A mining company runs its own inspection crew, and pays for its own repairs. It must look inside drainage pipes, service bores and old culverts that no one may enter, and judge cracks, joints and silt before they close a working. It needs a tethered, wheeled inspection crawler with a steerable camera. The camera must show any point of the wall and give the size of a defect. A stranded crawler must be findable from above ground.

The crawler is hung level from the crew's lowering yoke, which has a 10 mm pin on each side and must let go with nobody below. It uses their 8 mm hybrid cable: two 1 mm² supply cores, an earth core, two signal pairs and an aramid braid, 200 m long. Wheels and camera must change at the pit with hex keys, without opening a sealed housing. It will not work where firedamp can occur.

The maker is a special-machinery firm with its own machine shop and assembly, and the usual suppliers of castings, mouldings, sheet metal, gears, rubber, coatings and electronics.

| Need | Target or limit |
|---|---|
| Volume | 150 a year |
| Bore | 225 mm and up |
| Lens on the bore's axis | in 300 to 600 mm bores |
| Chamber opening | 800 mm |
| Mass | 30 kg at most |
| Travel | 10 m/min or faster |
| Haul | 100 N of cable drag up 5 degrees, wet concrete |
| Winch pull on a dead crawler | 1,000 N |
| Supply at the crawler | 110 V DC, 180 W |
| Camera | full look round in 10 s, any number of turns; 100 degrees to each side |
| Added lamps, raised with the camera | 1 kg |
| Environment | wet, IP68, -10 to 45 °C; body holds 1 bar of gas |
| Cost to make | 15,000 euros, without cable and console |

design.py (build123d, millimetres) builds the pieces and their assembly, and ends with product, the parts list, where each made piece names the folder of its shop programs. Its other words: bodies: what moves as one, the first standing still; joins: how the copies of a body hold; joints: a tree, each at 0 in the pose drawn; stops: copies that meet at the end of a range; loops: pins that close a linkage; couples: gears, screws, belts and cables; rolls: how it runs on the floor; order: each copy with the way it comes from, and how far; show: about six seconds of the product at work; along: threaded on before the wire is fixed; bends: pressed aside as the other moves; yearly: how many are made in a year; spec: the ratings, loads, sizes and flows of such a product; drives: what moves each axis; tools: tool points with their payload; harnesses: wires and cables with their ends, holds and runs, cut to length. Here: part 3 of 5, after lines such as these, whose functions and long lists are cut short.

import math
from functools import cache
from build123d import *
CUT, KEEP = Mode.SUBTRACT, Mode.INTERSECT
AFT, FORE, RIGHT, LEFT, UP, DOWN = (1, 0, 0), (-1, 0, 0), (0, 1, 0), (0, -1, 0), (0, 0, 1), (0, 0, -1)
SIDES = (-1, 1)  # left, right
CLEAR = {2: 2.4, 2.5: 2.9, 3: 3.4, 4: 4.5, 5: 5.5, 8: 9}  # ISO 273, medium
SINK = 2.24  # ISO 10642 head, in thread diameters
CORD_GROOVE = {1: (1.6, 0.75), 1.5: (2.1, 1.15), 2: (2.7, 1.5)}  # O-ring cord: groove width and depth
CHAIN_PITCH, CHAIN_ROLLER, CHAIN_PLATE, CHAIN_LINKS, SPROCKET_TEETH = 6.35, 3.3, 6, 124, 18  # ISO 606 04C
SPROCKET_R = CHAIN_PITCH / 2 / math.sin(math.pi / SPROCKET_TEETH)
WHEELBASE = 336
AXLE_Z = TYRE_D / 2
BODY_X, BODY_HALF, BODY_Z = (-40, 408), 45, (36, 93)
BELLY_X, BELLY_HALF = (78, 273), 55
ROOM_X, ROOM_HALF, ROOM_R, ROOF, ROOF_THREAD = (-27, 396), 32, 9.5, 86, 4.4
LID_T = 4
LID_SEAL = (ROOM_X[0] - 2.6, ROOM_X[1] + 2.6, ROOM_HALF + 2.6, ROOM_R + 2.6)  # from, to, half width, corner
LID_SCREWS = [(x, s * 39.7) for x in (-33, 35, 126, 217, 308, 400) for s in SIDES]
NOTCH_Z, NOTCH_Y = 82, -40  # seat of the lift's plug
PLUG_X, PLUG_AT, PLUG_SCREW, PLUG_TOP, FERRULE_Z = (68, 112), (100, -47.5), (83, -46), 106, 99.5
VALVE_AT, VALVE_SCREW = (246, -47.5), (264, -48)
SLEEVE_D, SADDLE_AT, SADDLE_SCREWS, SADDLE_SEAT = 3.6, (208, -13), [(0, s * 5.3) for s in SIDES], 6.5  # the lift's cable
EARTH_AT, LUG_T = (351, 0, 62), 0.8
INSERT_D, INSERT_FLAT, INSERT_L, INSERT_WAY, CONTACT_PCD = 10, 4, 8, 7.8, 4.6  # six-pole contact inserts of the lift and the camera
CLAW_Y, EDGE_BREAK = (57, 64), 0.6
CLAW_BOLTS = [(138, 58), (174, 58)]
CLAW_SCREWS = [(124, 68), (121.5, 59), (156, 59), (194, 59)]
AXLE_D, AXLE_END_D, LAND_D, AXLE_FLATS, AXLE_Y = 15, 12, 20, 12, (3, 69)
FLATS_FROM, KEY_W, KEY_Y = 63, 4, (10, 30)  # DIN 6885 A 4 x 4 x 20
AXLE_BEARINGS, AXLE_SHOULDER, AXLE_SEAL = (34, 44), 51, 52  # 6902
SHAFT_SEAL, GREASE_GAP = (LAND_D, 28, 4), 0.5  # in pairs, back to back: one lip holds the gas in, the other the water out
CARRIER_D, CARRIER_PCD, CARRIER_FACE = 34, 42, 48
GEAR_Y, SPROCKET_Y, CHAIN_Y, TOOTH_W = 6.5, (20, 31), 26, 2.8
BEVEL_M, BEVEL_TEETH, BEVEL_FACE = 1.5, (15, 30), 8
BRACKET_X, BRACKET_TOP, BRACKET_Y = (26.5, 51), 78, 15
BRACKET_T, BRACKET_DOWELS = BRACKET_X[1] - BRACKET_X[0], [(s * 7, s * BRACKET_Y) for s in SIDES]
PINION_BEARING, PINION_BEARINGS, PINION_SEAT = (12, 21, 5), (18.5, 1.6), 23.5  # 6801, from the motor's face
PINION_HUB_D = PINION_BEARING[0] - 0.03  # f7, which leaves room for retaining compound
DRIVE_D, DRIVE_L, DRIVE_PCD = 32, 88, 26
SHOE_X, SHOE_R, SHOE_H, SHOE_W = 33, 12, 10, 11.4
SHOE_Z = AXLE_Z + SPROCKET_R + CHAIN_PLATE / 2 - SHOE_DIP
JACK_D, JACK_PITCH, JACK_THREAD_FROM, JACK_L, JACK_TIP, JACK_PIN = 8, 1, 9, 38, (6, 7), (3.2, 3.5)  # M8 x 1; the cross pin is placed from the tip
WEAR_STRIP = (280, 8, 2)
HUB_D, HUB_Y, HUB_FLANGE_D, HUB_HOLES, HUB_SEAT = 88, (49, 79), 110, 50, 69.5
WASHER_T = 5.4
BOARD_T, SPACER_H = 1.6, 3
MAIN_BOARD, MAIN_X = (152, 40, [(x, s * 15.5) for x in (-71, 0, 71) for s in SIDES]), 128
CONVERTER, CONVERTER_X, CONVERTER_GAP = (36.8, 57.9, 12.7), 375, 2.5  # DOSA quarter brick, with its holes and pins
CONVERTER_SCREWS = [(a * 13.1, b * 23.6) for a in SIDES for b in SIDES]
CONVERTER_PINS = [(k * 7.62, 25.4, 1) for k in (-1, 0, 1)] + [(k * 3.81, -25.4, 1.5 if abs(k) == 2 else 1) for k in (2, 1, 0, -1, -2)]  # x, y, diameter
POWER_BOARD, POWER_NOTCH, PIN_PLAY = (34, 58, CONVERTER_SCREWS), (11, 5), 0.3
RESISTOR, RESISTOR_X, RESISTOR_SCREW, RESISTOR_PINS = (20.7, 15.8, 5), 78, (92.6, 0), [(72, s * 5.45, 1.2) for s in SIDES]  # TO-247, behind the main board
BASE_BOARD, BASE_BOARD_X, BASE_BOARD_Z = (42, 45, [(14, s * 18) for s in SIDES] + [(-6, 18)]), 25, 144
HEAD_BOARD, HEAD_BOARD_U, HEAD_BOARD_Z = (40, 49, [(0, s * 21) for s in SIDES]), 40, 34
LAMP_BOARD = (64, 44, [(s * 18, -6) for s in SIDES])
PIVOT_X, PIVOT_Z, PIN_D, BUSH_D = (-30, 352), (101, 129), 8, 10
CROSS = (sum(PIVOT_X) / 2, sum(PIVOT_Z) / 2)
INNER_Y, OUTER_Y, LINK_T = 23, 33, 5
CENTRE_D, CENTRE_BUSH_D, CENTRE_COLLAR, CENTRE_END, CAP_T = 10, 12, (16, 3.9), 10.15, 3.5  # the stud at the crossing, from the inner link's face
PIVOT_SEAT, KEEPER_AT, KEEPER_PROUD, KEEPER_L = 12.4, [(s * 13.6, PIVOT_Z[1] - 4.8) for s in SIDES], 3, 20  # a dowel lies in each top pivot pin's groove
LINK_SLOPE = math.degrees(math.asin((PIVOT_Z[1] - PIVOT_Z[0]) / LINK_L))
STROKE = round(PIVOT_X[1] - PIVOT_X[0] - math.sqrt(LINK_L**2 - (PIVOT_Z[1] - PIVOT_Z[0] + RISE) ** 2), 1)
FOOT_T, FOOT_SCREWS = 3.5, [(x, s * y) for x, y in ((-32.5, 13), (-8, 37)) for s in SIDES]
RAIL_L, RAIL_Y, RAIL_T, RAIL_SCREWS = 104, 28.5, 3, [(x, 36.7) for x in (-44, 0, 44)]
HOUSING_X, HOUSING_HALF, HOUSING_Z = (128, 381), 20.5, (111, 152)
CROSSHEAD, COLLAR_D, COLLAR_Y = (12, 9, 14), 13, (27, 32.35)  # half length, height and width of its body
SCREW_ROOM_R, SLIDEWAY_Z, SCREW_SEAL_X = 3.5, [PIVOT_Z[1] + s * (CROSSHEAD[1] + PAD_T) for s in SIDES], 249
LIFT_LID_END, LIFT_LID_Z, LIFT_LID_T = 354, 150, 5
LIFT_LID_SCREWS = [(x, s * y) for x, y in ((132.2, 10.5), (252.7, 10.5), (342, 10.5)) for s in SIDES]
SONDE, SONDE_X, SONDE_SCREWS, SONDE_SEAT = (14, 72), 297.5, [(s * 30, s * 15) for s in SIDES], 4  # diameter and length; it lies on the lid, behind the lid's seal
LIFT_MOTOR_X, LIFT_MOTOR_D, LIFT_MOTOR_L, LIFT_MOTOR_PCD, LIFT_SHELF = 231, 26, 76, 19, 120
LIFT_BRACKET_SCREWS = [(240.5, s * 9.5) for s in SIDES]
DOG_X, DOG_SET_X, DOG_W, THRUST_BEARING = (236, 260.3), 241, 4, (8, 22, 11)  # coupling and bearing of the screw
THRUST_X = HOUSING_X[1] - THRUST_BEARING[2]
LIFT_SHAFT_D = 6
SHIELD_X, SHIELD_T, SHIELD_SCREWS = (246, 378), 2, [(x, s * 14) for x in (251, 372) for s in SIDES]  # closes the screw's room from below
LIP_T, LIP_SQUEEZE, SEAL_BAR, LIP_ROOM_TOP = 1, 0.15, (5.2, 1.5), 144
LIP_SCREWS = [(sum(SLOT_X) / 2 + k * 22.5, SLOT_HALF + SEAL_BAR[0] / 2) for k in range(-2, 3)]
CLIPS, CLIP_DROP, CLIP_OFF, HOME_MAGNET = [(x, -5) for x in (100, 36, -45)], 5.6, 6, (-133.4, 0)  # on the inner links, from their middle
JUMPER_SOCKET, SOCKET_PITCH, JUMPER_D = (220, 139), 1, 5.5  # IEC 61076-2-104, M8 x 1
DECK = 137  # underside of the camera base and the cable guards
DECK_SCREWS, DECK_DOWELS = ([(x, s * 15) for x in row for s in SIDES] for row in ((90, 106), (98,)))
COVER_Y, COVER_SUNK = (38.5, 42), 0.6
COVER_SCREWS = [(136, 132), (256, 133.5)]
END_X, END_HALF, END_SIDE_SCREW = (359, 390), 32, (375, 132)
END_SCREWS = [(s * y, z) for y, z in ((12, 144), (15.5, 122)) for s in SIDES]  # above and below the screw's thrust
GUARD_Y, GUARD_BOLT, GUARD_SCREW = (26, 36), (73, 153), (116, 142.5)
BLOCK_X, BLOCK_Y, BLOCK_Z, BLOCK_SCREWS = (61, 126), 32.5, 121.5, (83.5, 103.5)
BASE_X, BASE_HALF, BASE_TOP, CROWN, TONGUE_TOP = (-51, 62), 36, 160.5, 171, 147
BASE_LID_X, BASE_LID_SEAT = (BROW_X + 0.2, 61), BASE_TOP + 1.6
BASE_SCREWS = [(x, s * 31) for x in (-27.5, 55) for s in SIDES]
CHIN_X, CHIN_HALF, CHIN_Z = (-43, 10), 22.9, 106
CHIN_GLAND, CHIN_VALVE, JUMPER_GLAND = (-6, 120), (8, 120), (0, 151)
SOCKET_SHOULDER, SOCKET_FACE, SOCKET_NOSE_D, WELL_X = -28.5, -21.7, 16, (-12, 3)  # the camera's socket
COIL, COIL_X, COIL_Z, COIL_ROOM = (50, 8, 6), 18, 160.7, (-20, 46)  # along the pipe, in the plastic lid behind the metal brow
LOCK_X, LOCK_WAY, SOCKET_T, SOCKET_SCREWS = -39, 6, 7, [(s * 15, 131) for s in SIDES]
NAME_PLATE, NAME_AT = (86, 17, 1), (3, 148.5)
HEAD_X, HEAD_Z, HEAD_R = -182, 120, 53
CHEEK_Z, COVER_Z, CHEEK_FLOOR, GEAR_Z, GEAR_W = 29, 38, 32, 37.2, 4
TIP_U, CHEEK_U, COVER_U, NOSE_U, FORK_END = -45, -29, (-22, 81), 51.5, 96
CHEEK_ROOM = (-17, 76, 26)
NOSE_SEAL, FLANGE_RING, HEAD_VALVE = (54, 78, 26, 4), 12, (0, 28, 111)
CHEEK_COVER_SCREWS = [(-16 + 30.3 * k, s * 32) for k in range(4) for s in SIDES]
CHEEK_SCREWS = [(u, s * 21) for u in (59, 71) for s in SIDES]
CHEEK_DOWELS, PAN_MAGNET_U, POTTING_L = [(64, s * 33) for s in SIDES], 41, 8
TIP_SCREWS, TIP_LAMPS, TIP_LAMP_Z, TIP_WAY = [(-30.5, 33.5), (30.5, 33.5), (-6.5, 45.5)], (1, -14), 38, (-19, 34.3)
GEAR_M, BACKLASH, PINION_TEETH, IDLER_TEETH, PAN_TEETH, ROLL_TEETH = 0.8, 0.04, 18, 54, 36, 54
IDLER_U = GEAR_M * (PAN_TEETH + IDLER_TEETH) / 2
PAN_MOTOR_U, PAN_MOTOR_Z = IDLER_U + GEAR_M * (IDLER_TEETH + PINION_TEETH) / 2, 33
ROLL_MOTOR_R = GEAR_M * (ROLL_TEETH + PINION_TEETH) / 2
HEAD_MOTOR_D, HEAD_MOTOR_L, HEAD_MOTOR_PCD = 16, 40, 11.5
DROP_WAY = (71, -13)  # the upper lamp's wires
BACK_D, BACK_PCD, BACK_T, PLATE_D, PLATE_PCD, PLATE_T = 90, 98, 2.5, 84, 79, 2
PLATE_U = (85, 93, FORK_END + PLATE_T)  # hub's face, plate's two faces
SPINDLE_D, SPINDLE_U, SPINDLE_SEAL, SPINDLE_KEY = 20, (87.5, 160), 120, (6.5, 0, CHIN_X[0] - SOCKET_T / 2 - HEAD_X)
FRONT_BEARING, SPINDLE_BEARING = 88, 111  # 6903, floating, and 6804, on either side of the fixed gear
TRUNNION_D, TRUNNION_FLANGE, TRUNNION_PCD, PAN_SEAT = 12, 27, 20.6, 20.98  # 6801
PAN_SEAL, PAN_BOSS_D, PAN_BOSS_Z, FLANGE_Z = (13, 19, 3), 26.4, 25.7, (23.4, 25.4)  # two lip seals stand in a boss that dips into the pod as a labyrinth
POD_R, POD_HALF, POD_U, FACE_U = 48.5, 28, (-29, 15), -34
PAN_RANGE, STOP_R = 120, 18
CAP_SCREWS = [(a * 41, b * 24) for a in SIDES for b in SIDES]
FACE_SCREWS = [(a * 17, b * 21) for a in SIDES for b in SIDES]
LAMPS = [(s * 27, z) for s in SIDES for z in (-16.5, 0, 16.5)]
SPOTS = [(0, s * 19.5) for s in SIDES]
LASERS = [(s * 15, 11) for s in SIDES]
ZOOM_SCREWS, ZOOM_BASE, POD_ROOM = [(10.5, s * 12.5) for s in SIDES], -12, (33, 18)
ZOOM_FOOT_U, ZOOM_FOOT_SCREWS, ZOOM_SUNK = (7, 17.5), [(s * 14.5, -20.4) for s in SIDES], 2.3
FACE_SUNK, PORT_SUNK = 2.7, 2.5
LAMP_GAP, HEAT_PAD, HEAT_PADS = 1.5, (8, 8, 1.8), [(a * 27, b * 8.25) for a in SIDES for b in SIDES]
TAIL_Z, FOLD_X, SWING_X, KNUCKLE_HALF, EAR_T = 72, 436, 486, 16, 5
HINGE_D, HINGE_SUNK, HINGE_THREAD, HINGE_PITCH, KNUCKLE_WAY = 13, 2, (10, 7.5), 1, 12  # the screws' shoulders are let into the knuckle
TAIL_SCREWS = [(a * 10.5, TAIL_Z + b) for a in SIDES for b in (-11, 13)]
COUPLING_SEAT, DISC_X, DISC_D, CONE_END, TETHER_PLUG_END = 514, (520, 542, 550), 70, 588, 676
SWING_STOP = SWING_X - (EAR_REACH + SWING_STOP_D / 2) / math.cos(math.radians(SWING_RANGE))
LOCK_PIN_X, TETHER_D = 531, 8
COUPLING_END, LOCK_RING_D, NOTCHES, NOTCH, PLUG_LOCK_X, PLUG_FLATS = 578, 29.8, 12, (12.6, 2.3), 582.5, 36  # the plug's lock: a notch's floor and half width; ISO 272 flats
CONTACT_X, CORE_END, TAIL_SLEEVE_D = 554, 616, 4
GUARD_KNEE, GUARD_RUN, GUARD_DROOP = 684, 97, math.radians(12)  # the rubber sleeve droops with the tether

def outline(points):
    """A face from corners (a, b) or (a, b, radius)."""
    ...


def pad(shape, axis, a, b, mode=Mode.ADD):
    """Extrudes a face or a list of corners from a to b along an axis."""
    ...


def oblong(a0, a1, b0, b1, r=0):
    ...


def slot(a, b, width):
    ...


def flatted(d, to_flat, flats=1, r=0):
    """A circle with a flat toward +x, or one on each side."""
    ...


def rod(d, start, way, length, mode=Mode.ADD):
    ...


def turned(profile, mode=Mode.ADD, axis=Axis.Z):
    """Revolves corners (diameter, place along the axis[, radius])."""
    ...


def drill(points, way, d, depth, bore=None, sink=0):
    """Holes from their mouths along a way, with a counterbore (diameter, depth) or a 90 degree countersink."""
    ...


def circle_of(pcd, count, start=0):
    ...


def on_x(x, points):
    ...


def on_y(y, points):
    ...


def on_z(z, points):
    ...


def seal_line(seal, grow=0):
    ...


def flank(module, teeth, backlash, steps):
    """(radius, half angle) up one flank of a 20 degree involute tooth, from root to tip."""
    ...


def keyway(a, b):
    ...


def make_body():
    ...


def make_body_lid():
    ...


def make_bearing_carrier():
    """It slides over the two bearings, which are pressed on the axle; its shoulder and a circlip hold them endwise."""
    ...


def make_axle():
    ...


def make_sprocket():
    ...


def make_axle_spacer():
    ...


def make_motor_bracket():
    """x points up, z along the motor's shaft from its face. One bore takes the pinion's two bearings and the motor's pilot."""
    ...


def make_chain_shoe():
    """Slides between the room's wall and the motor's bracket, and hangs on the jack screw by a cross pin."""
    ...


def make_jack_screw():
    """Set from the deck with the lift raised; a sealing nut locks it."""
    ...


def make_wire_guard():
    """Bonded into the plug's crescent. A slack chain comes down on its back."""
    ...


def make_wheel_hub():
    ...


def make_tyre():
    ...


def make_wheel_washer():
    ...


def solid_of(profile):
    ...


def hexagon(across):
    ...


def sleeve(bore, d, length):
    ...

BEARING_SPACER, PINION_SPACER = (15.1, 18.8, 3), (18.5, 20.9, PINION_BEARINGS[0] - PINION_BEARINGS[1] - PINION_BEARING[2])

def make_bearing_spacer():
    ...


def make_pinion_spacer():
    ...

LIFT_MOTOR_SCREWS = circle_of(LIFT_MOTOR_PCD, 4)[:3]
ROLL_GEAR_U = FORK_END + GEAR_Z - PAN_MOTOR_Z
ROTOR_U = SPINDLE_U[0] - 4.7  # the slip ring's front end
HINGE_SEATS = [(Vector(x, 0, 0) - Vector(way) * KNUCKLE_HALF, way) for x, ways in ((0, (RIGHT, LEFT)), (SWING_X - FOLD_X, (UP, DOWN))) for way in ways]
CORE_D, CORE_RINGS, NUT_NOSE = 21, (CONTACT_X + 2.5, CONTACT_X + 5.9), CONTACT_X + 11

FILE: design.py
# ---- Boards

def bare_board(sizes, hole, pins=()):
    length, width, screws = sizes
    with BuildPart() as board:
        pad(oblong(-length / 2, length / 2, -width / 2, width / 2, 3), "z", 0, BOARD_T)
        drill(on_z(0, screws), UP, hole, BOARD_T)
        for x, y, d in pins:
            drill([(x, y, 0)], UP, d + PIN_PLAY, BOARD_T)
    return board.part


@cache
def make_main_board():
    return bare_board(MAIN_BOARD, 3.2, RESISTOR_PINS)


@cache
def make_power_board():
    """Carries the converter; the tether's wires come down through its notch."""
    start, half = POWER_NOTCH
    with BuildPart() as board:
        add(bare_board(POWER_BOARD, 3.2, CONVERTER_PINS))
        pad(oblong(start, POWER_BOARD[0], -half, half, 2), "z", 0, BOARD_T, CUT)
    return board.part


@cache
def make_base_board():
    return bare_board(BASE_BOARD, 2.2)


@cache
def make_head_board():
    return bare_board(HEAD_BOARD, 2.2)


@cache
def make_lamp_board():
    with BuildPart() as board:
        add(bare_board(LAMP_BOARD, 2.2))
        drill([(0, 0, 0)], UP, 23, BOARD_T)
        drill(on_z(0, LASERS), UP, 6.6, BOARD_T)
        for y, z in FACE_SCREWS:
            pad(oblong(y - 4.2, y + 4.2, math.copysign(17.4, z), 2 * z, 1), "z", 0, BOARD_T, CUT)
    return board.part


# ---- Bought parts

CAP_HEAD = {2: (3.8, 1.5), 2.5: (4.5, 2), 3: (5.5, 2.5), 4: (7, 3), 5: (8.5, 4)}  # ISO 4762: head, key
SUNK_KEY = {2: 1.3, 3: 2, 4: 2.5, 5: 3, 8: 5}  # ISO 10642


@cache
def make_cap_screw(d, length):
    head, key = CAP_HEAD[d]
    with BuildPart() as screw:
        turned(solid_of([(0.8 * d, -length), (d, -length + 0.1 * d), (d, 0), (head, 0), (head, 0.9 * d), (head - 0.2 * d, d)]))
        pad(hexagon(key), "z", 0.45 * d, d, CUT)
    return screw.part


@cache
def make_sunk_screw(d, length):
    with BuildPart() as screw:
        turned(solid_of([(0.8 * d, -length), (d, -length + 0.1 * d), (d, -(SINK - 1) * d / 2), (SINK * d, 0)]))
        pad(hexagon(SUNK_KEY[d]), "z", -0.44 * d, 0, CUT)
    return screw.part


@cache
def make_set_screw(d, length, point=0.76):
    with BuildPart() as screw:
        turned(solid_of([(point * d, -length), (d, -length + (1 - point) * d / 2), (d, 0)]))
        pad(hexagon(d / 2), "z", -d / 2, 0, CUT)
    return screw.part


@cache
def make_dog_screw(d, length):
    with BuildPart() as screw:
        turned(solid_of([(0.7 * d, -length), (0.7 * d, d / 2 - length), (d, 0.65 * d - length), (d, 0)]))
        pad(hexagon(d / 2), "z", -d / 2, 0, CUT)
    return screw.part


@cache
def make_dowel(d, length):
    with BuildPart() as pin:
        turned(solid_of([(0.85 * d, 0), (d, 0.15 * d), (d, length - 0.15 * d), (0.85 * d, length)]))
    return pin.part


@cache
def make_inner_ring(bore, outside, width):
    return sleeve(bore, bore + 0.32 * (outside - bore), width)


@cache
def make_outer_ring(bore, outside, width):
    with BuildPart() as ring:
        turned(oblong(bore + 0.32 * (outside - bore) + 0.1, outside, 0, width))
        chamfer(ring.edges().filter_by(GeomType.CIRCLE).group_by(SortBy.RADIUS)[-1], 0.3)
    return ring.part


@cache
def make_sleeve(bore, outside, length):
    return sleeve(bore, outside, length)


@cache
def make_lip_seal(shaft, outside, width):
    with BuildPart() as seal:
        turned([(shaft + 1, 0), (outside, 0), (outside, width), (outside - 2, width), (outside - 2, 1.2), (shaft + 2.6, 1.2), (shaft + 2.6, width - 1), (shaft, width - 1), (shaft, width - 2)])
    return seal.part


@cache
def make_circlip(bore, outside, thick, mouth=0.25):
    with BuildPart() as clip:
        turned(oblong(bore, outside, 0, thick))
        pad(oblong(0, outside, -mouth * bore / 2, mouth * bore / 2), "z", 0, thick, CUT)
    return clip.part


@cache
def make_o_ring(bore, cord):
    with BuildPart() as ring:
        Torus((bore + cord) / 2, cord / 2)
    return ring.part


@cache
def make_face_seal(seal, cord):
    """An O-ring as it lies in its groove under z = 0, before the lid squeezes it."""
    path = Pos(0, 0, cord / 2 - CORD_GROOVE[cord][1]) * seal_line(seal).outer_wire()
    with BuildPart() as ring:
        with BuildSketch(Plane(path @ 0, z_dir=path % 0)):
            Circle(cord / 2)
        sweep(path=path)
    return ring.part


@cache
def make_key():
    with BuildPart() as key:
        pad(slot((0, KEY_Y[0] + 2), (0, KEY_Y[1] - 2), KEY_W), "x", 3.5, 7.5)
    return key.part


def bevel_rim(teeth, mate, hub, front, back):
    """A gear maker's straight bevel gear, with hub and bore to order, about z with its apex at the origin; front and back are its faces."""
    cone, reach = math.atan2(teeth, mate), BEVEL_M * math.hypot(teeth, mate) / 2
    virtual, toe = teeth / math.cos(cone), 1 - BEVEL_FACE / reach
    heel = lambda rise, across=0: Vector(reach * math.sin(cone) + rise * math.cos(cone), across, reach * math.cos(cone) - rise * math.sin(cone))
    side = [(r * math.cos(a) - BEVEL_M * virtual / 2, r * math.sin(a)) for r, a in flank(BEVEL_M, virtual, 0.1, 5)]
    side[0] = (side[0][0] - 0.5, side[0][1])
    section = [heel(h, w) for h, w in side] + [heel(h, -w) for h, w in reversed(side)]
    tooth = Solid.make_loft([Wire.make_polygon([p * k for p in section]) for k in (1, toe)], ruled=True)
    small, large = heel(-1.25 * BEVEL_M) * (toe - 0.01), heel(-1.25 * BEVEL_M) * 1.01
    turned([(0, front), (2 * small.X - 1.5, front), (2 * small.X, small.Z), (2 * large.X, large.Z), (2 * large.X - 2, large.Z + 2), (hub, large.Z + 2), (hub, back), (0, back)])
    add([tooth.rotate(Axis.Z, 360 * k / teeth) for k in range(teeth)])


@cache
def make_bevel_wheel():
    with BuildPart() as wheel:
        bevel_rim(*BEVEL_TEETH[::-1], 22, 9, SPROCKET_Y[0])
        rod(19, (0, 0, GEAR_Y), UP, 3)  # stands proud of the teeth, so that the E-clip slides past them
        drill([(0, 0, 0)], UP, AXLE_END_D, SPROCKET_Y[0])
        keyway(0, SPROCKET_Y[0])
    return wheel.part


@cache
def make_bevel_pinion():
    """Its long hub slides into two bearings and is bonded there, so that no press loads balls or gearbox; the motor's shaft only turns it, by the flat."""
    back = BRACKET_X[1] - PINION_BEARINGS[1]
    with BuildPart() as pinion:
        bevel_rim(*BEVEL_TEETH, PINION_HUB_D, 15.9, back)
        rod(14.5, (0, 0, BRACKET_X[1] - PINION_SEAT), DOWN, 3)
        pad(flatted(8, 3.02), "z", 0, back, CUT)
        drill([(0, 0, back)], DOWN, 8.4, 2)
    return pinion.part


def chain_line(grow=0):
    """The chain's pitch line from under the front sprocket: lower run, rear sprocket, upper run, shoe, and front sprocket."""
    wheel, shoe = SPROCKET_R + grow, SHOE_R + CHAIN_PLATE / 2 - grow
    front, rear, centre = Vector(0, 0), Vector(WHEELBASE, 0), Vector(SHOE_X, SHOE_Z + SHOE_R - AXLE_Z)
    slope = lambda run: math.degrees(math.asin((wheel + shoe) / math.hypot(run, centre.Y)) - math.atan2(centre.Y, run))
    ahead, behind, under = Vector(0, 1).rotate(Axis.Z, -slope(SHOE_X)), Vector(0, 1).rotate(Axis.Z, slope(WHEELBASE - SHOE_X)), Vector(0, -1)
    return [Edge.make_line(front + under * wheel, rear + under * wheel), Edge.make_three_point_arc(rear + under * wheel, (WHEELBASE + wheel, 0), rear + behind * wheel),
            Edge.make_line(rear + behind * wheel, centre - behind * shoe), Edge.make_three_point_arc(centre - behind * shoe, centre + under * shoe, centre - ahead * shoe),
            Edge.make_line(centre - ahead * shoe, front + ahead * wheel), Edge.make_three_point_arc(front + ahead * wheel, (-wheel, 0), front + under * wheel)]


@cache
def make_chain():
    # The side plates are two bands with a roller at each pitch
    rollers, passed = [], 0
    for edge in chain_line():
        pitches = edge.length / (CHAIN_PITCH if edge.geom_type == GeomType.LINE else SPROCKET_R * math.tau / SPROCKET_TEETH)
        rollers += [edge @ ((k - passed) / pitches) for k in range(CHAIN_LINKS) if passed <= k < passed + pitches]
        passed += pitches
    inner, outer = (Wire(chain_line(s * CHAIN_PLATE / 2)) for s in SIDES)
    with BuildPart() as chain:
        for s in SIDES:
            pad(Face(outer, [inner]), "z", s * 1.55, s * 3.3)
        with Locations(rollers):
            Cylinder(CHAIN_ROLLER / 2, 7.8)
    return chain.part


@cache
def make_gearmotor(d, length, pilot, shaft, pcd, screws, start, size):
    """Gearbox, motor and encoder cap behind the face at z = 0."""
    with BuildPart() as motor:
        turned([(0, -length), (d - 2, -length), (d - 2, 5 - length), (d - 0.6, 5 - length), (d - 0.6, -0.48 * length), (d, -0.48 * length), (d, 0), (pilot - 0.03, 0), (pilot - 0.03, 1.5), (pilot - 2, 1.5), (pilot - 2, 1),
                (shaft + 0.06, 1), (shaft + 0.06, -6), (0, -6)])
        drill(on_z(0, circle_of(pcd, screws, start)), DOWN, size, 2 * size)
    return motor.part


@cache
def make_motor_shaft(d, length, flat):
    with BuildPart() as shaft:
        rod(d - 0.025, (0, 0, -5.95), UP, length + 5.95)
        pad(oblong(flat, d, -d, d), "z", 3, length, CUT)
    return shaft.part


@cache
def make_converter():
    width, length, high = CONVERTER
    with BuildPart() as brick:
        pad(oblong(-width / 2, width / 2, -length / 2, length / 2, 2), "z", 0, high)
        drill(on_z(high, CONVERTER_SCREWS), DOWN, CLEAR[3], high)
        for x, y, d in CONVERTER_PINS:
            rod(d, (x, y, high), UP, 5.6)
    return brick.part


@cache
def make_brake_resistor():
    """Lies on the body's roof; its leads are bent down through the main board."""
    length, width, high = RESISTOR
    with BuildPart() as resistor:
        pad(oblong(RESISTOR_X, RESISTOR_X + length, -width / 2, width / 2), "z", -SPACER_H, high - SPACER_H)
        drill([(*RESISTOR_SCREW, -SPACER_H)], UP, 3.6, high)
        for x, y, d in RESISTOR_PINS:
            pad([(RESISTOR_X, -1), (x - 0.3, -1, 1.2), (x - 0.3, 3.2), (x + 0.3, 3.2), (x + 0.3, -0.4, 0.6), (RESISTOR_X, -0.4)], "y", y - d / 2, y + d / 2)
    return resistor.part


@cache
def make_sealing_nut():
    # Nut and nylon sealing ring are one solid
    with BuildPart() as nut:
        turned([(JACK_D, 0), (15.2, 0), (15.2, 5.8), (12.6, 6.5), (JACK_D, 6.5)])
        pad(hexagon(13), "z", 0, 6.5, KEEP)
    return nut.part


@cache
def make_gland(cable):
    # Body, nut, sealing ring and the rubber insert or resin filling are one solid
    with BuildPart() as gland:
        turned([(cable + 0.6, -6), (10, -6), (10, 0), (12, 0), (12, 11), (9.5, 14), (cable, 14), (cable, 6), (cable + 0.6, 6)])
        pad(Face(outline(hexagon(13)).outer_wire(), [Wire.make_circle(5.5)]), "z", 0, 4)
    return gland.part


@cache
def make_fill_valve():
    with BuildPart() as valve:
        turned([(3, -8), (8, -8), (8, 0), (10, 0), (10, 4), (0, 4), (0, -2), (3, -2)])
        pad(hexagon(5), "z", 1, 4, CUT)
    return valve.part


@cache
def make_disc(d, length):
    # The tether's contact inserts are drawn without their pins and keys
    with BuildPart() as disc:
        rod(d, (0, 0, 0), UP, length)
    return disc.part


@cache
def make_contact_insert(pins):
    with BuildPart() as insert:
        pad(flatted(INSERT_D - 0.04, INSERT_FLAT - 0.02, r=2.6), "z", 0, INSERT_L)
        for contact in on_z(0, circle_of(CONTACT_PCD, 6)):
            rod(0.7, contact, DOWN if pins else UP, 3, Mode.ADD if pins else CUT)
    return insert.part


@cache
def make_strip(length, width, thick):
    with BuildPart() as strip:
        Box(length, width, thick, align=(Align.CENTER, Align.CENTER, Align.MIN))
    return strip.part


@cache
def make_cable_clip():
    with BuildPart() as clip:
        pad(oblong(-2.8, 2.8, -CLIP_DROP, 2.8), "z", 0, CLIP_OFF)
        rod(SLEEVE_D + 2, (-2.8, -CLIP_DROP, CLIP_OFF), AFT, 5.6)
        drill([(-2.8, -CLIP_DROP, CLIP_OFF)], AFT, SLEEVE_D, 5.6)
        drill([(0, 0, 0)], UP, 3.2, CLIP_OFF)
    return clip.part


@cache
def make_home_magnet():
    with BuildPart() as magnet:
        pad(oblong(-5, 5, -3.5, 10.5, 1), "z", -CLIP_OFF, 0)
        drill([(0, 0, 0)], DOWN, 3.2, CLIP_OFF)
    return magnet.part


@cache
def make_sonde():
    # Tube, screw cap, cell and coil are one solid
    d, length = SONDE
    with BuildPart() as sonde:
        turned(solid_of([(d - 6, 0), (d, 3), (d, length - 3), (d - 6, length)]))
    return sonde.part


@cache
def make_jumper_socket():
    with BuildPart() as socket:
        turned([(0, -5), (8, -5), (8, 0), (10, 0), (10, 0.5), (5.5, 0.5), (5.5, -3.5), (0, -3.5)])
    return socket.part


@cache
def make_jumper_plug():
    with BuildPart() as plug:
        turned(solid_of([(5.5, -3.3), (5.5, 0.5), (10, 0.5), (10, 9.5), (8, 10.5)]))
        rod(8.6, (0, 0, 5), FORE, 15)
    return plug.part


@cache
def make_slip_ring_stator():
    with BuildPart() as stator:
        turned([(6.1, 0), (12.45, 0), (12.45, 19.3), (0, 19.3), (0, 8), (6.1, 8)])
    return stator.part


@cache
def make_zoom_camera():
    with BuildPart() as camera:
        pad(oblong(-16, 16, ZOOM_BASE, 17, 2), "x", -12, 27)
        rod(22, (-28.5, 0, 0), AFT, 17)
        drill([(-28.5, 0, 0)], AFT, 17, 1.5)
        drill(on_z(ZOOM_BASE, ZOOM_SCREWS), UP, 2, 5)
    return camera.part


@cache
def make_tip_lamp():
    """Two lensed LEDs on one potted carrier."""
    half = (TIP_LAMPS[0] - TIP_LAMPS[1]) / 2
    with BuildPart() as lamp:
        pad(slot((-half, 0), (half, 0), 9.5), "z", -1.5, 0)
        for s in SIDES:
            rod(7.4, (s * half, 0, 0), UP, 3.3)
    return lamp.part


@cache
def make_bend_guard():
    start, knee = Vector(0, 0, TETHER_PLUG_END - 12), Vector(0, 0, GUARD_KNEE)
    with BuildPart() as guard:
        with BuildLine():
            FilletPolyline(start, knee, knee + Vector(-math.sin(GUARD_DROOP), 0, math.cos(GUARD_DROOP)) * GUARD_RUN, radius=70)
        with BuildSketch(Plane(start)):
            Circle(12.95 / 2)
            Circle(TETHER_D / 2 + 0.1, mode=CUT)
        sweep()
    return guard.part


# ---- Places

def at(point, way=UP, x=None):
    return Plane(point, x_dir=x or (UP if way[0] else AFT), z_dir=way).location


def each(points, way, frames=(Location(),)):
    return [frame * at(point, way) for frame in frames for point in points]


def paired(points, y):
    """Places that face outward on the left, then on the right."""
    return [at((x, s * y, z), (0, s, 0)) for s in SIDES for x, z in points]


def along(frames, *heights):
    return [frame * Pos(0, 0, z) for frame in frames for z in heights]


def on_lips(start, thick):
    """Places of four flat strips that lie so far off the lift housing's walls."""
    return [frame * Pos(0, 0, start if outward > 0 else -start - thick) for frame, outward in LIPS]


def back_to_back(frames, floor, seal=SHAFT_SEAL, gap=GREASE_GAP):
    """A pair of shaft seals in a bore: their lips look away from each other."""
    back = floor + seal[2]
    return [frame * place for frame in frames for place in (at((0, 0, back), DOWN), at((0, 0, back + gap)))]


HOME = [Location()]
ABOUT_FACE = Pos(WHEELBASE, 0, 0) * Rot(0, 0, 180)  # the right drive is the left one, turned round
DRIVES = [Location(), ABOUT_FACE]
CHAIN_LAG = -WHEELBASE % CHAIN_PITCH / CHAIN_PITCH  # of the rear sprockets, in teeth
WHEEL_TURN = [90 + k * 360 / SPROCKET_TEETH for k in (-3, 11 + CHAIN_LAG, -3 - CHAIN_LAG, 11)]
CARRIERS = [side * at((x, 0, AXLE_Z), LEFT) for side in DRIVES for x in (0, WHEELBASE)]  # front left, rear left, rear right, front right
AXLES = [frame * Rot(0, 0, turn) for frame, turn in zip(CARRIERS, WHEEL_TURN)]
MOTORS = [side * at((WHEELBASE - BRACKET_X[1], 0, AXLE_Z), AFT) for side in DRIVES]
PINION_TURN = [90 + 180 / BEVEL_TEETH[0] + (turn - 180) * BEVEL_TEETH[1] / BEVEL_TEETH[0] for turn in WHEEL_TURN[1::2]]
MOTOR_SHAFTS = [frame * Rot(0, 0, turn) for frame, turn in zip(MOTORS, PINION_TURN)]
BEVEL_PINIONS = [frame * at((0, 0, BRACKET_X[1]), DOWN) for frame in MOTOR_SHAFTS]
SHOES = [Pos(SHOE_X, s * CHAIN_Y, SHOE_Z) for s in SIDES]
JACKS = along(SHOES, SHOE_H - JACK_TIP[1])
MAIN = [at((MAIN_X, 0, ROOF - SPACER_H), DOWN)]
BRICK = [at((CONVERTER_X, 0, ROOF), DOWN)]
POWER = along(BRICK, CONVERTER[2] + CONVERTER_GAP)
SADDLE = [Pos(*SADDLE_AT, BODY_Z[1])]
RAILS = [Pos(PIVOT_X[1] - STROKE / 2, 0, BODY_Z[1]) * Rot(0, 0, turn) for turn in (180, 0)]
INNER_LINKS = [at((CROSS[0], y, CROSS[1]), LEFT) * Rot(0, 0, -LINK_SLOPE) for y in (-INNER_Y, INNER_Y + LINK_T)]
CABLE_CLIPS = each(on_z(LINK_T, CLIPS), UP, INNER_LINKS[1:])
LIFT_AXIS = [at((0, 0, PIVOT_Z[1]), AFT)]
LIPS = [(at((0, s * HOUSING_HALF, PIVOT_Z[1]), way), s * way[1]) for s in SIDES for way in (LEFT, RIGHT)]  # upper and lower on each side, and whether z runs outward
BASE_PCB = [Pos(BASE_BOARD_X, 0, BASE_BOARD_Z)]
HEAD = [Pos(HEAD_X, 0, HEAD_Z)]
CHEEKS = [HEAD[0], HEAD[0] * Rot(180, 0, 0)]  # upper, lower
SPINDLE = each([(0, 0, 0)], AFT, HEAD)
BACK_TURN = -135  # the rotation motor lies low on the right
BACK = [SPINDLE[0] * Rot(0, 0, BACK_TURN)]
HEAD_MOTORS = [BACK[0] * Pos(ROLL_MOTOR_R, 0, FORK_END), HEAD[0] * Pos(PAN_MOTOR_U, 0, PAN_MOTOR_Z)]  # rotation, pan
HEAD_SHAFTS = [HEAD_MOTORS[0] * Rot(0, 0, 180 / PINION_TEETH + BACK_TURN * ROLL_TEETH / PINION_TEETH), HEAD_MOTORS[1] * Rot(0, 0, 80)]
PINIONS = along(HEAD_SHAFTS, GEAR_Z - PAN_MOTOR_Z)
HEAD_PCB = [CHEEKS[1] * Pos(HEAD_BOARD_U, 0, HEAD_BOARD_Z)]
LAMP_PCB = [HEAD[0] * at((POD_U[0] + LAMP_GAP + BOARD_T, 0, 0), FORE, LEFT)]
TAIL = [at((0, 0, TAIL_Z), AFT)]
FOOT_PIVOT, TOP_PIVOT, NUT_PIVOT = [(PIVOT_X[0], PIVOT_Z[0])], [(PIVOT_X[0], PIVOT_Z[1])], [(PIVOT_X[1], PIVOT_Z[1])]
DRIVE_MOTOR = (DRIVE_D, DRIVE_L, PINION_BEARING[1], 8, DRIVE_PCD, 4, 45, 3)
LIFT_MOTOR = (LIFT_MOTOR_D, LIFT_MOTOR_L, 11, LIFT_SHAFT_D, LIFT_MOTOR_PCD, 4, 0, 3)
HEAD_MOTOR = (HEAD_MOTOR_D, HEAD_MOTOR_L, 6, 3, HEAD_MOTOR_PCD, 2, 90, 2)

PLACES = {
    "Body": HOME,
    "Body lid": [Pos(0, 0, BODY_Z[0] - LID_T)],
    "Body seal": [at((0, 0, BODY_Z[0]), DOWN)],
    "Wear strip": [Pos(WHEELBASE / 2, s * CHAIN_Y, BODY_Z[0]) for s in SIDES],
    "Body lid screw": each(on_z(BODY_Z[0] - LID_T, LID_SCREWS), DOWN),
    "Bearing carrier": CARRIERS,
    "Carrier O-ring": along(CARRIERS, 40),
    "Carrier screw": each(on_z(CARRIER_FACE, circle_of(CARRIER_PCD, 4, 45)), UP, CARRIERS),
    "Axle": AXLES,
    "Axle bearing inner": along(CARRIERS, *AXLE_BEARINGS),
    "Axle bearing outer": along(CARRIERS, *AXLE_BEARINGS),
    "Bearing spacer": along(CARRIERS, *[z - BEARING_SPACER[2] for z in AXLE_BEARINGS]),
    "Axle seal": back_to_back(CARRIERS, AXLE_SEAL),
    "Carrier circlip": along(CARRIERS, AXLE_BEARINGS[0] - 1.2),
    "Axle circlip": [frame * Rot(0, 0, 90) for frame in along(CARRIERS, GEAR_Y - 1.2)],
    "Axle key": AXLES,
    "Sprocket": AXLES,
    "Axle spacer": AXLES[::2],
    "Bevel wheel": AXLES[1::2],
    "Bevel pinion": BEVEL_PINIONS,
    "Pinion bearing inner": along(MOTORS, *PINION_BEARINGS),
    "Pinion bearing outer": along(MOTORS, *PINION_BEARINGS),
    "Pinion spacer": along(MOTORS, PINION_BEARINGS[1] + PINION_BEARING[2]),
    "Chain": [at((0, s * CHAIN_Y, AXLE_Z), LEFT) for s in SIDES],

    "Chain shoe": SHOES,
    "Jack screw": JACKS,
    "Shoe pin": each([(JACK_PIN[0], -5, JACK_PIN[1])], RIGHT, JACKS),
    "Jack nut": [Pos(SHOE_X, s * CHAIN_Y, BODY_Z[1]) for s in SIDES],
    "Wire guard": HOME,
    "Drive motor": MOTORS,
    "Drive motor shaft": MOTOR_SHAFTS,
    "Motor bracket": MOTORS,
    "Drive motor screw": each(on_z(BRACKET_T, circle_of(DRIVE_PCD, 4, 45)), UP, MOTORS),
    "Bracket screw": each([(-16, s * BRACKET_Y, BRACKET_T / 2) for s in SIDES], FORE, MOTORS),
    "Bracket dowel": each([(BRACKET_TOP - AXLE_Z + 5, -y, BRACKET_T / 2 + a) for a, y in BRACKET_DOWELS], FORE, MOTORS),
    "Wheel hub": AXLES,
    "Tyre": AXLES,
    "Wheel washer": along(AXLES, HUB_SEAT),
    "Wheel screw": along(AXLES, HUB_SEAT + WASHER_T),
    "Main board": MAIN,
    "Power board": POWER,
    "Board spacer": each(on_z(-SPACER_H, MAIN_BOARD[2]), UP, MAIN),
    "Board screw": each(on_z(BOARD_T, MAIN_BOARD[2]), UP, MAIN),
    "Converter": BRICK,
    "Converter spacer": each(on_z(CONVERTER[2], CONVERTER_SCREWS), UP, BRICK),
    "Converter screw": each(on_z(BOARD_T, CONVERTER_SCREWS), UP, POWER),
    "Brake resistor": MAIN,
    "Resistor screw": each([(*RESISTOR_SCREW, RESISTOR[2] - SPACER_H)], UP, MAIN),
    "Claw left": HOME,
    "Claw right": HOME,
    "Claw plate": [at((0, y, 0), LEFT) for y in (-BELLY_HALF, CLAW_Y[0])],
    "Claw bolt": paired(CLAW_BOLTS, CLAW_Y[1]),
    "Claw screw": paired(CLAW_SCREWS, CLAW_Y[1] - 4),
    "Lift socket": [at((*PLUG_AT, NOTCH_Z), DOWN, FORE)],
    "Lift plug insert": [at((*PLUG_AT, NOTCH_Z), UP, FORE)],
    "Plug block": HOME,
    "Plug O-ring": [Pos(*PLUG_AT, NOTCH_Z + 0.25)],
    "Plug block screw": [at((*PLUG_SCREW, PLUG_TOP - 5))],
    "Cable ferrule": [at((PLUG_X[1], PLUG_AT[1], FERRULE_Z), AFT)],
    "Cable saddle": SADDLE,
    "Saddle screw": each(on_z(SADDLE_SEAT, SADDLE_SCREWS), UP, SADDLE),
    "Fill valve": [at((*VALVE_AT, BODY_Z[1])), BACK[0] * Pos(HEAD_VALVE), at((CHIN_X[1], *CHIN_VALVE), AFT)],
    "Valve cap": [Pos(0, 0, BODY_Z[1])],
    "Valve cap screw": [at((*VALVE_SCREW, BODY_Z[1] + 6))],
    "Lift foot": HOME,
    "Foot screw": each(on_z(BODY_Z[1] + FOOT_T - 0.7, FOOT_SCREWS[:2]) + on_z(BODY_Z[1] + FOOT_T, FOOT_SCREWS[2:]), UP),
    "Slide rail": RAILS,
    "Rail screw": each(on_z(RAIL_T, RAIL_SCREWS), UP, RAILS),
    "Outer link": [at((0, y, 0), LEFT) for y in (-OUTER_Y, OUTER_Y + LINK_T)],
    "Inner link": INNER_LINKS,
    "Cable clip": CABLE_CLIPS,
    "Home magnet": [INNER_LINKS[0] * Pos(HOME_MAGNET)],
    "Clip screw": along(CABLE_CLIPS, CLIP_OFF) + each([(*HOME_MAGNET, -CLIP_OFF)], DOWN, INNER_LINKS[:1]),
    "Pivot bush": paired(FOOT_PIVOT, OUTER_Y - 0.2 - LINK_T) + paired(NUT_PIVOT, OUTER_Y) + paired(TOP_PIVOT, INNER_Y),
    "Foot shaft": [at((PIVOT_X[0], -40, PIVOT_Z[0]), RIGHT)],
    "Slide shaft": [at((PIVOT_X[1], 0, PIVOT_Z[0]), RIGHT)],
    "Centre pin": paired([CROSS], INNER_Y + LINK_T),
    "Centre washer": paired([CROSS], INNER_Y + LINK_T + CENTRE_COLLAR[1]),
    "Centre bush": paired([CROSS], OUTER_Y),
    "Centre cap": paired([CROSS], INNER_Y + LINK_T + CENTRE_END),
    "Centre screw": paired([CROSS], INNER_Y + LINK_T + CENTRE_END + CAP_T),
    "Pivot pin": paired(TOP_PIVOT, CHIN_HALF),
    "Keeper dowel": each(on_x(CHIN_X[0] + KEEPER_L - KEEPER_PROUD, KEEPER_AT), FORE),
    "Lift housing": HOME,
    "Lift lid": [Pos(0, 0, LIFT_LID_Z)],
    "Lift lid seal": [Pos(0, 0, LIFT_LID_Z)],
    "Lift lid screw": each(on_z(LIFT_LID_Z + LIFT_LID_T, LIFT_LID_SCREWS), UP),
    "Locating sonde": [at((SONDE_X - SONDE[1] / 2, 0, LIFT_LID_Z + LIFT_LID_T + SONDE[0] / 2), AFT)],
    "Sonde cover": [Pos(SONDE_X, 0, LIFT_LID_Z + LIFT_LID_T)],
    "Sonde cover screw": each([(SONDE_X + x, y, LIFT_LID_Z + LIFT_LID_T + SONDE_SEAT) for x, y in SONDE_SCREWS], UP),
    "Screw shield": HOME,
    "Shield screw": each(on_z(HOUSING_Z[0] - SHIELD_T, SHIELD_SCREWS), DOWN),
    "Slot seal": on_lips(0, LIP_T),
    "Seal bar": on_lips(LIP_T - LIP_SQUEEZE, SEAL_BAR[1]),
    "Seal bar screw": paired([(x, PIVOT_Z[1] + s * z) for s in SIDES for x, z in LIP_SCREWS], HOUSING_HALF + LIP_T - LIP_SQUEEZE + SEAL_BAR[1]),
    "Lift motor": along(LIFT_AXIS, LIFT_MOTOR_X),
    "Lift motor shaft": along(LIFT_AXIS, LIFT_MOTOR_X),
    "Lift bracket": HOME,
    "Lift motor screw": each([(LIFT_MOTOR_X + 4, y, PIVOT_Z[1] + z) for y, z in LIFT_MOTOR_SCREWS], AFT),
    "Lift bracket screw": each(on_z(LIFT_SHELF + 3, LIFT_BRACKET_SCREWS), UP),
    "Lift screw": LIFT_AXIS,
    "Screw coupling": LIFT_AXIS,
    "Lift set screw": each([(5.4, 0, DOG_SET_X)], AFT, LIFT_AXIS),
    "Lift screw seal": along(LIFT_AXIS, SCREW_SEAL_X),
    "Lift bearing inner": along(LIFT_AXIS, THRUST_X),
    "Lift bearing outer": along(LIFT_AXIS, THRUST_X),
    "Thrust washer": along(LIFT_AXIS, HOUSING_X[1]),
    "Thrust screw": along(LIFT_AXIS, HOUSING_X[1] + 1),
    "Lift nut": [Pos(PIVOT_X[1], 0, PIVOT_Z[1])],
    "Crosshead": [at((PIVOT_X[1], 0, PIVOT_Z[1]), LEFT)],
    "Slide pad": [at((PIVOT_X[1], 0, PIVOT_Z[1] + s * CROSSHEAD[1]), (0, 0, s)) for s in SIDES],
    "Journal washer": paired(NUT_PIVOT, COLLAR_Y[1]),
    "End block": HOME,
    "End block screw": each(on_x(END_X[1] - 4.5, END_SCREWS), AFT),
    "End side screw": paired([END_SIDE_SCREW], END_HALF - 5.5),
    "Side cover left": HOME,
    "Side cover right": HOME,
    "Side cover screw": paired(COVER_SCREWS, COVER_Y[1] - COVER_SUNK),
    "Cable guard left": HOME,
    "Cable guard right": HOME,
    "Guard bolt": paired([GUARD_BOLT], GUARD_Y[1] - 5.5),
    "Guard screw": paired([GUARD_SCREW], GUARD_Y[1] - 5),
    "Side block": [Pos(0, -BLOCK_Y, 0), Pos(sum(BLOCK_X), BLOCK_Y, 0) * Rot(0, 0, 180)],
    "Side block screw": each([(x, s * BLOCK_Y, BLOCK_Z + 4.5) for s in SIDES for x in BLOCK_SCREWS], DOWN),
    "Jumper socket": each(on_y(-HOUSING_HALF, [JUMPER_SOCKET]), LEFT),
    "Jumper plug": each(on_y(-HOUSING_HALF, [JUMPER_SOCKET]), LEFT),
    "Camera base": HOME,
    "Deck screw": each(on_z(TONGUE_TOP - 5, DECK_SCREWS), UP),
    "Deck dowel": each(on_z(DECK - 8, DECK_DOWELS), UP),
    "Base lid": HOME,
    "Base seal": [Pos(0, 0, BASE_TOP)],
    "Base lid screw": each(on_z(BASE_LID_SEAT, BASE_SCREWS), UP),
    "Name plate": paired([NAME_AT], BASE_HALF - NAME_PLATE[2] - 0.3),
    "Socket plate": HOME,
    "Socket plate screw": each(on_x(CHIN_X[0] - SOCKET_T + 3, SOCKET_SCREWS), FORE),
    "Lock screw": [at((LOCK_X, 0, HEAD_Z + 8 + 12))],
    "Camera socket": [at((SOCKET_FACE, 0, HEAD_Z), AFT)],
    "Base board": BASE_PCB,
    "Base board screw": each(on_z(BOARD_T, BASE_BOARD[2]), UP, BASE_PCB),
    "Locating coil": [Pos(COIL_X, 0, COIL_Z)],
    "Cable gland": each([(CHIN_X[1], *CHIN_GLAND)], AFT),
    "Jumper gland": each([(BASE_X[1], *JUMPER_GLAND)], AFT),
    "Spindle": SPINDLE,
    "Spindle O-ring": along(SPINDLE, 157),
    "Spindle key": each([SPINDLE_KEY], AFT, SPINDLE),
    "Camera plug insert": each([(0, 0, SPINDLE_U[1])], DOWN, SPINDLE),
    "Spindle bearing inner": along(SPINDLE, SPINDLE_BEARING),
    "Spindle bearing outer": along(SPINDLE, SPINDLE_BEARING),
    "Front bearing inner": along(SPINDLE, FRONT_BEARING),
    "Front bearing outer": along(SPINDLE, FRONT_BEARING),
    "Spindle circlip": along(SPINDLE, SPINDLE_BEARING - 1.2),
    "Head back circlip": along(BACK, SPINDLE_BEARING - 1.2),
    "Spindle seal": back_to_back(SPINDLE, SPINDLE_SEAL),
    "Roll gear": along(SPINDLE, ROLL_GEAR_U),
    "Slip ring stator": along(SPINDLE, SPINDLE_U[0]),
    "Slip ring rotor": along(SPINDLE, ROTOR_U),
    "Head back": BACK,
    "Head back O-ring": along(BACK, 93.7),
    "Head back screw": each(on_z(FORK_END + BACK_T, circle_of(BACK_PCD, 6)), UP, BACK),
    "Motor plate": BACK,
    "Motor plate screw": each(on_z(PLATE_U[1], circle_of(PLATE_PCD, 3, 60)), DOWN, BACK),
    "Head motor": HEAD_MOTORS,
    "Head motor shaft": HEAD_SHAFTS,
    "Head motor screw": each(on_z(PLATE_T, circle_of(HEAD_MOTOR_PCD, 2, 90)), UP, HEAD_MOTORS),
    "Pinion": PINIONS,
    "Pinion set screw": each([(4.1, 0, GEAR_W + 2)], AFT, PINIONS),
    "Fork": HEAD,
    "Top cheek": HEAD,
    "Nose seal": along(CHEEKS[1:], -CHEEK_Z),
    "Wire seal": each([(*DROP_WAY, CHEEK_Z)], UP, HEAD),
    "Lead potting": each([(CHEEK_ROOM[0] - POTTING_L - 1, TIP_WAY[0], s * TIP_WAY[1]) for s in (1, -1)], AFT, HEAD),
    "Top cheek screw": each(on_z(CHEEK_FLOOR, CHEEK_SCREWS), UP, HEAD),
    "Cheek dowel": each(on_z(CHEEK_Z - 4.5, CHEEK_DOWELS), UP, HEAD),
    "Stop pin": each([(-STOP_R, 0, POD_HALF - 1.6)], UP, HEAD),
    "Cheek cover": CHEEKS,
    "Cheek seal": along(CHEEKS, COVER_Z),
    "Cheek cover screw": each(on_z(COVER_Z + 1.3, CHEEK_COVER_SCREWS), UP, CHEEKS),
    "Tip guard upper": HEAD,
    "Tip guard lower": HEAD,
    "Tip screw": each([(TIP_U + 3.7, y, s * z) for s in (1, -1) for y, z in TIP_SCREWS[:2]], FORE, HEAD),
    "Tip crown screw": each([(TIP_U + 7.7, y, s * z) for s in (1, -1) for y, z in TIP_SCREWS[2:]], FORE, HEAD),
    "Tip lamp": [HEAD[0] * at((CHEEK_U - 6, sum(TIP_LAMPS) / 2, s * TIP_LAMP_Z), FORE, LEFT) for s in (1, -1)],
    "Trunnion": CHEEKS,
    "Pan seal": back_to_back(CHEEKS, PAN_BOSS_Z, PAN_SEAL, 0.2),
    "Flange O-ring": along(CHEEKS, FLANGE_Z[0] - 0.25),
    "Trunnion screw": each(on_z(FLANGE_Z[1], circle_of(TRUNNION_PCD, 4, 45)), UP, CHEEKS),
    "Pan bearing inner": along(CHEEKS, CHEEK_FLOOR),
    "Pan bearing outer": along(CHEEKS, CHEEK_FLOOR),
    "Pan gear": along(HEAD, GEAR_Z),
    "Pan spacer": along(CHEEKS[1:], CHEEK_FLOOR + 5),
    "Pan circlip": along(CHEEKS, GEAR_Z + GEAR_W),
    "Idler gear": [HEAD[0] * Pos(IDLER_U, 0, GEAR_Z) * Rot(0, 0, 180 / IDLER_TEETH)],
    "Idler pin": each([(IDLER_U, 0, CHEEK_FLOOR + 5)], UP, HEAD),
    "Head board": HEAD_PCB,
    "Head board screw": each(on_z(BOARD_T, HEAD_BOARD[2]), UP, HEAD_PCB),
    "Pod": HEAD,
    "Pod grommet": along(CHEEKS[1:], POD_ROOM[1] + 0.7),
    "Pod cap": HEAD,
    "Pan magnet": each([(PAN_MAGNET_U, 0, -POD_HALF)], UP, HEAD),
    "Pod seal": [HEAD[0] * at((u, 0, 0), way, LEFT) for u, way in zip(POD_U, (FORE, AFT))],
    "Pod cap screw": each(on_x(POD_U[1] + 3, CAP_SCREWS), AFT, HEAD),
    "Face plate": HEAD,
    "Face screw": each(on_x(FACE_U + FACE_SUNK, FACE_SCREWS), FORE, HEAD),
    "Face screw seal": each(on_x(POD_U[0] - 0.25, FACE_SCREWS), AFT, HEAD),
    "Lens window": each([(POD_U[0], 0, 0)], FORE, HEAD),
    "Lens ring": each([(FACE_U + PORT_SUNK, 0, 0)], FORE, HEAD),
    "Lamp lens": each(on_x(FACE_U + 3.2, LAMPS), AFT, HEAD),
    "Spot lens": each(on_x(FACE_U + 0.3, SPOTS), AFT, HEAD),
    "Laser window": each(on_x(FACE_U + 0.5, LASERS), AFT, HEAD),
    "Laser": each(on_x(FACE_U + 2, LASERS), AFT, HEAD),
    "Heat pad": each(on_x(POD_U[0] + LAMP_GAP, HEAT_PADS), FORE, HEAD),
    "Lamp board": LAMP_PCB,
    "Lamp board screw": each(on_z(0, LAMP_BOARD[2]), DOWN, LAMP_PCB),
    "Zoom camera": HEAD,
    "Zoom camera screw": each(on_z(ZOOM_SUNK - POD_ROOM[1], ZOOM_SCREWS), DOWN, HEAD),
    "Camera foot": HEAD,
    "Camera foot screw": each(on_x(ZOOM_FOOT_U[1], ZOOM_FOOT_SCREWS), AFT, HEAD),
    "Coupling gland": [at((BODY_X[1], 0, TAIL_Z), AFT), at((COUPLING_SEAT, 0, TAIL_Z), FORE)],
    "Earth washer": along([at(EARTH_AT, DOWN)], LUG_T),
    "Earth screw": along([at(EARTH_AT, DOWN)], 2 * LUG_T),
    "Coupling fork": HOME,
    "Coupling screw": each(on_x(BODY_X[1] + 5, TAIL_SCREWS), AFT),
    "Coupling knuckle": [Pos(FOLD_X, 0, TAIL_Z)],
    "Hinge screw": [Pos(FOLD_X, 0, TAIL_Z) * at(mouth, way) * at((0, 0, HINGE_SUNK), DOWN) for mouth, way in HINGE_SEATS],
    "Swing stop pin": [at((SWING_STOP, 0, TAIL_Z + s * 7), (0, 0, s)) for s in SIDES],
    "Coupling housing": TAIL,
    "Guard disc": TAIL,
    "Guard cone": TAIL,
    "Lock pin": [Pos(LOCK_PIN_X, 0, TAIL_Z + 15)],
    "Tether socket": along(TAIL, CONTACT_X - 10),
    "Coupling earth shell": along(TAIL, CONTACT_X - 10),
    "Tether insert": along(TAIL, CONTACT_X),
    "Tether earth shell": along(TAIL, CONTACT_X),
    "Tether O-ring": along(TAIL, *CORE_RINGS),
    "Tether core": TAIL,
    "Tether plug": TAIL,
    "Plug lock screw": [Pos(PLUG_LOCK_X, 0, TAIL_Z + NOTCH[0] + 8.4)],
    "Bend guard": TAIL,
}

if __name__ == "__main__":
    assembly = Compound(children=[
        *[place * make_body() for place in PLACES["Body"]],  # Body
        *[place * make_body_lid() for place in PLACES["Body lid"]],  # Body lid
        *[place * make_face_seal(LID_SEAL, 2) for place in PLACES["Body seal"]],  # Body seal
        *[place * make_strip(*WEAR_STRIP) for place in PLACES["Wear strip"]],  # Wear strip
        *[place * make_sunk_screw(4, 10) for place in PLACES["Body lid screw"]],  # Body lid screw
        *[place * make_bearing_carrier() for place in PLACES["Bearing carrier"]],  # Bearing carrier
        *[place * make_o_ring(31.5, 1.5) for place in PLACES["Carrier O-ring"]],  # Carrier O-ring
        *[place * make_sunk_screw(3, 8) for place in PLACES["Carrier screw"]],  # Carrier screw
        *[place * make_axle() for place in PLACES["Axle"]],  # Axle
        *[place * make_inner_ring(15, 28, 7) for place in PLACES["Axle bearing inner"]],  # Axle bearing inner
        *[place * make_outer_ring(15, 28, 7) for place in PLACES["Axle bearing outer"]],  # Axle bearing outer
        *[place * make_bearing_spacer() for place in PLACES["Bearing spacer"]],  # Bearing spacer
        *[place * make_lip_seal(*SHAFT_SEAL) for place in PLACES["Axle seal"]],  # Axle seal
        *[place * make_circlip(24, 29.4, 1.2) for place in PLACES["Carrier circlip"]],  # Carrier circlip
        *[place * make_circlip(10, 20, 1.2, mouth=0.85) for place in PLACES["Axle circlip"]],  # Axle circlip
        *[place * make_key() for place in PLACES["Axle key"]],  # Axle key
        *[place * make_sprocket() for place in PLACES["Sprocket"]],  # Sprocket
        *[place * make_axle_spacer() for place in PLACES["Axle spacer"]],  # Axle spacer
        *[place * make_bevel_wheel() for place in PLACES["Bevel wheel"]],  # Bevel wheel
        *[place * make_bevel_pinion() for place in PLACES["Bevel pinion"]],  # Bevel pinion
        *[place * make_inner_ring(*PINION_BEARING) for place in PLACES["Pinion bearing inner"]],  # Pinion bearing inner
        *[place * make_outer_ring(*PINION_BEARING) for place in PLACES["Pinion bearing outer"]],  # Pinion bearing outer
        *[place * make_pinion_spacer() for place in PLACES["Pinion spacer"]],  # Pinion spacer
        *[place * make_chain() for place in PLACES["Chain"]],  # Chain
        *[place * make_chain_shoe() for place in PLACES["Chain shoe"]],  # Chain shoe
        *[place * make_jack_screw() for place in PLACES["Jack screw"]],  # Jack screw
        *[place * make_dowel(2, 10) for place in PLACES["Shoe pin"]],  # Shoe pin
        *[place * make_sealing_nut() for place in PLACES["Jack nut"]],  # Jack nut
        *[place * make_wire_guard() for place in PLACES["Wire guard"]],  # Wire guard
        *[place * make_gearmotor(*DRIVE_MOTOR) for place in PLACES["Drive motor"]],  # Drive motor
        *[place * make_motor_shaft(8, 26, 3) for place in PLACES["Drive motor shaft"]],  # Drive motor shaft
        *[place * make_motor_bracket() for place in PLACES["Motor bracket"]],  # Motor bracket
        *[place * make_cap_screw(3, 30) for place in PLACES["Drive motor screw"]],  # Drive motor screw
        *[place * make_cap_screw(4, 40) for place in PLACES["Bracket screw"]],  # Bracket screw
        *[place * make_dowel(4, 14) for place in PLACES["Bracket dowel"]],  # Bracket dowel
        *[place * make_wheel_hub() for place in PLACES["Wheel hub"]],  # Wheel hub
        *[place * make_tyre() for place in PLACES["Tyre"]],  # Tyre
        *[place * make_wheel_washer() for place in PLACES["Wheel washer"]],  # Wheel washer
        *[place * make_sunk_screw(8, 20) for place in PLACES["Wheel screw"]],  # Wheel screw
        *[place * make_main_board() for place in PLACES["Main board"]],  # Main board
        *[place * make_power_board() for place in PLACES["Power board"]],  # Power board
        *[place * make_sleeve(3.2, 6, SPACER_H) for place in PLACES["Board spacer"]],  # Board spacer
        *[place * make_cap_screw(3, 8) for place in PLACES["Board screw"]],  # Board screw
        *[place * make_converter() for place in PLACES["Converter"]],  # Converter
        *[place * make_sleeve(3.2, 6, CONVERTER_GAP) for place in PLACES["Converter spacer"]],  # Converter spacer
        *[place * make_cap_screw(3, 20) for place in PLACES["Converter screw"]],  # Converter screw
        *[place * make_brake_resistor() for place in PLACES["Brake resistor"]],  # Brake resistor
        *[place * make_cap_screw(3, 8) for place in PLACES["Resistor screw"]],  # Resistor screw
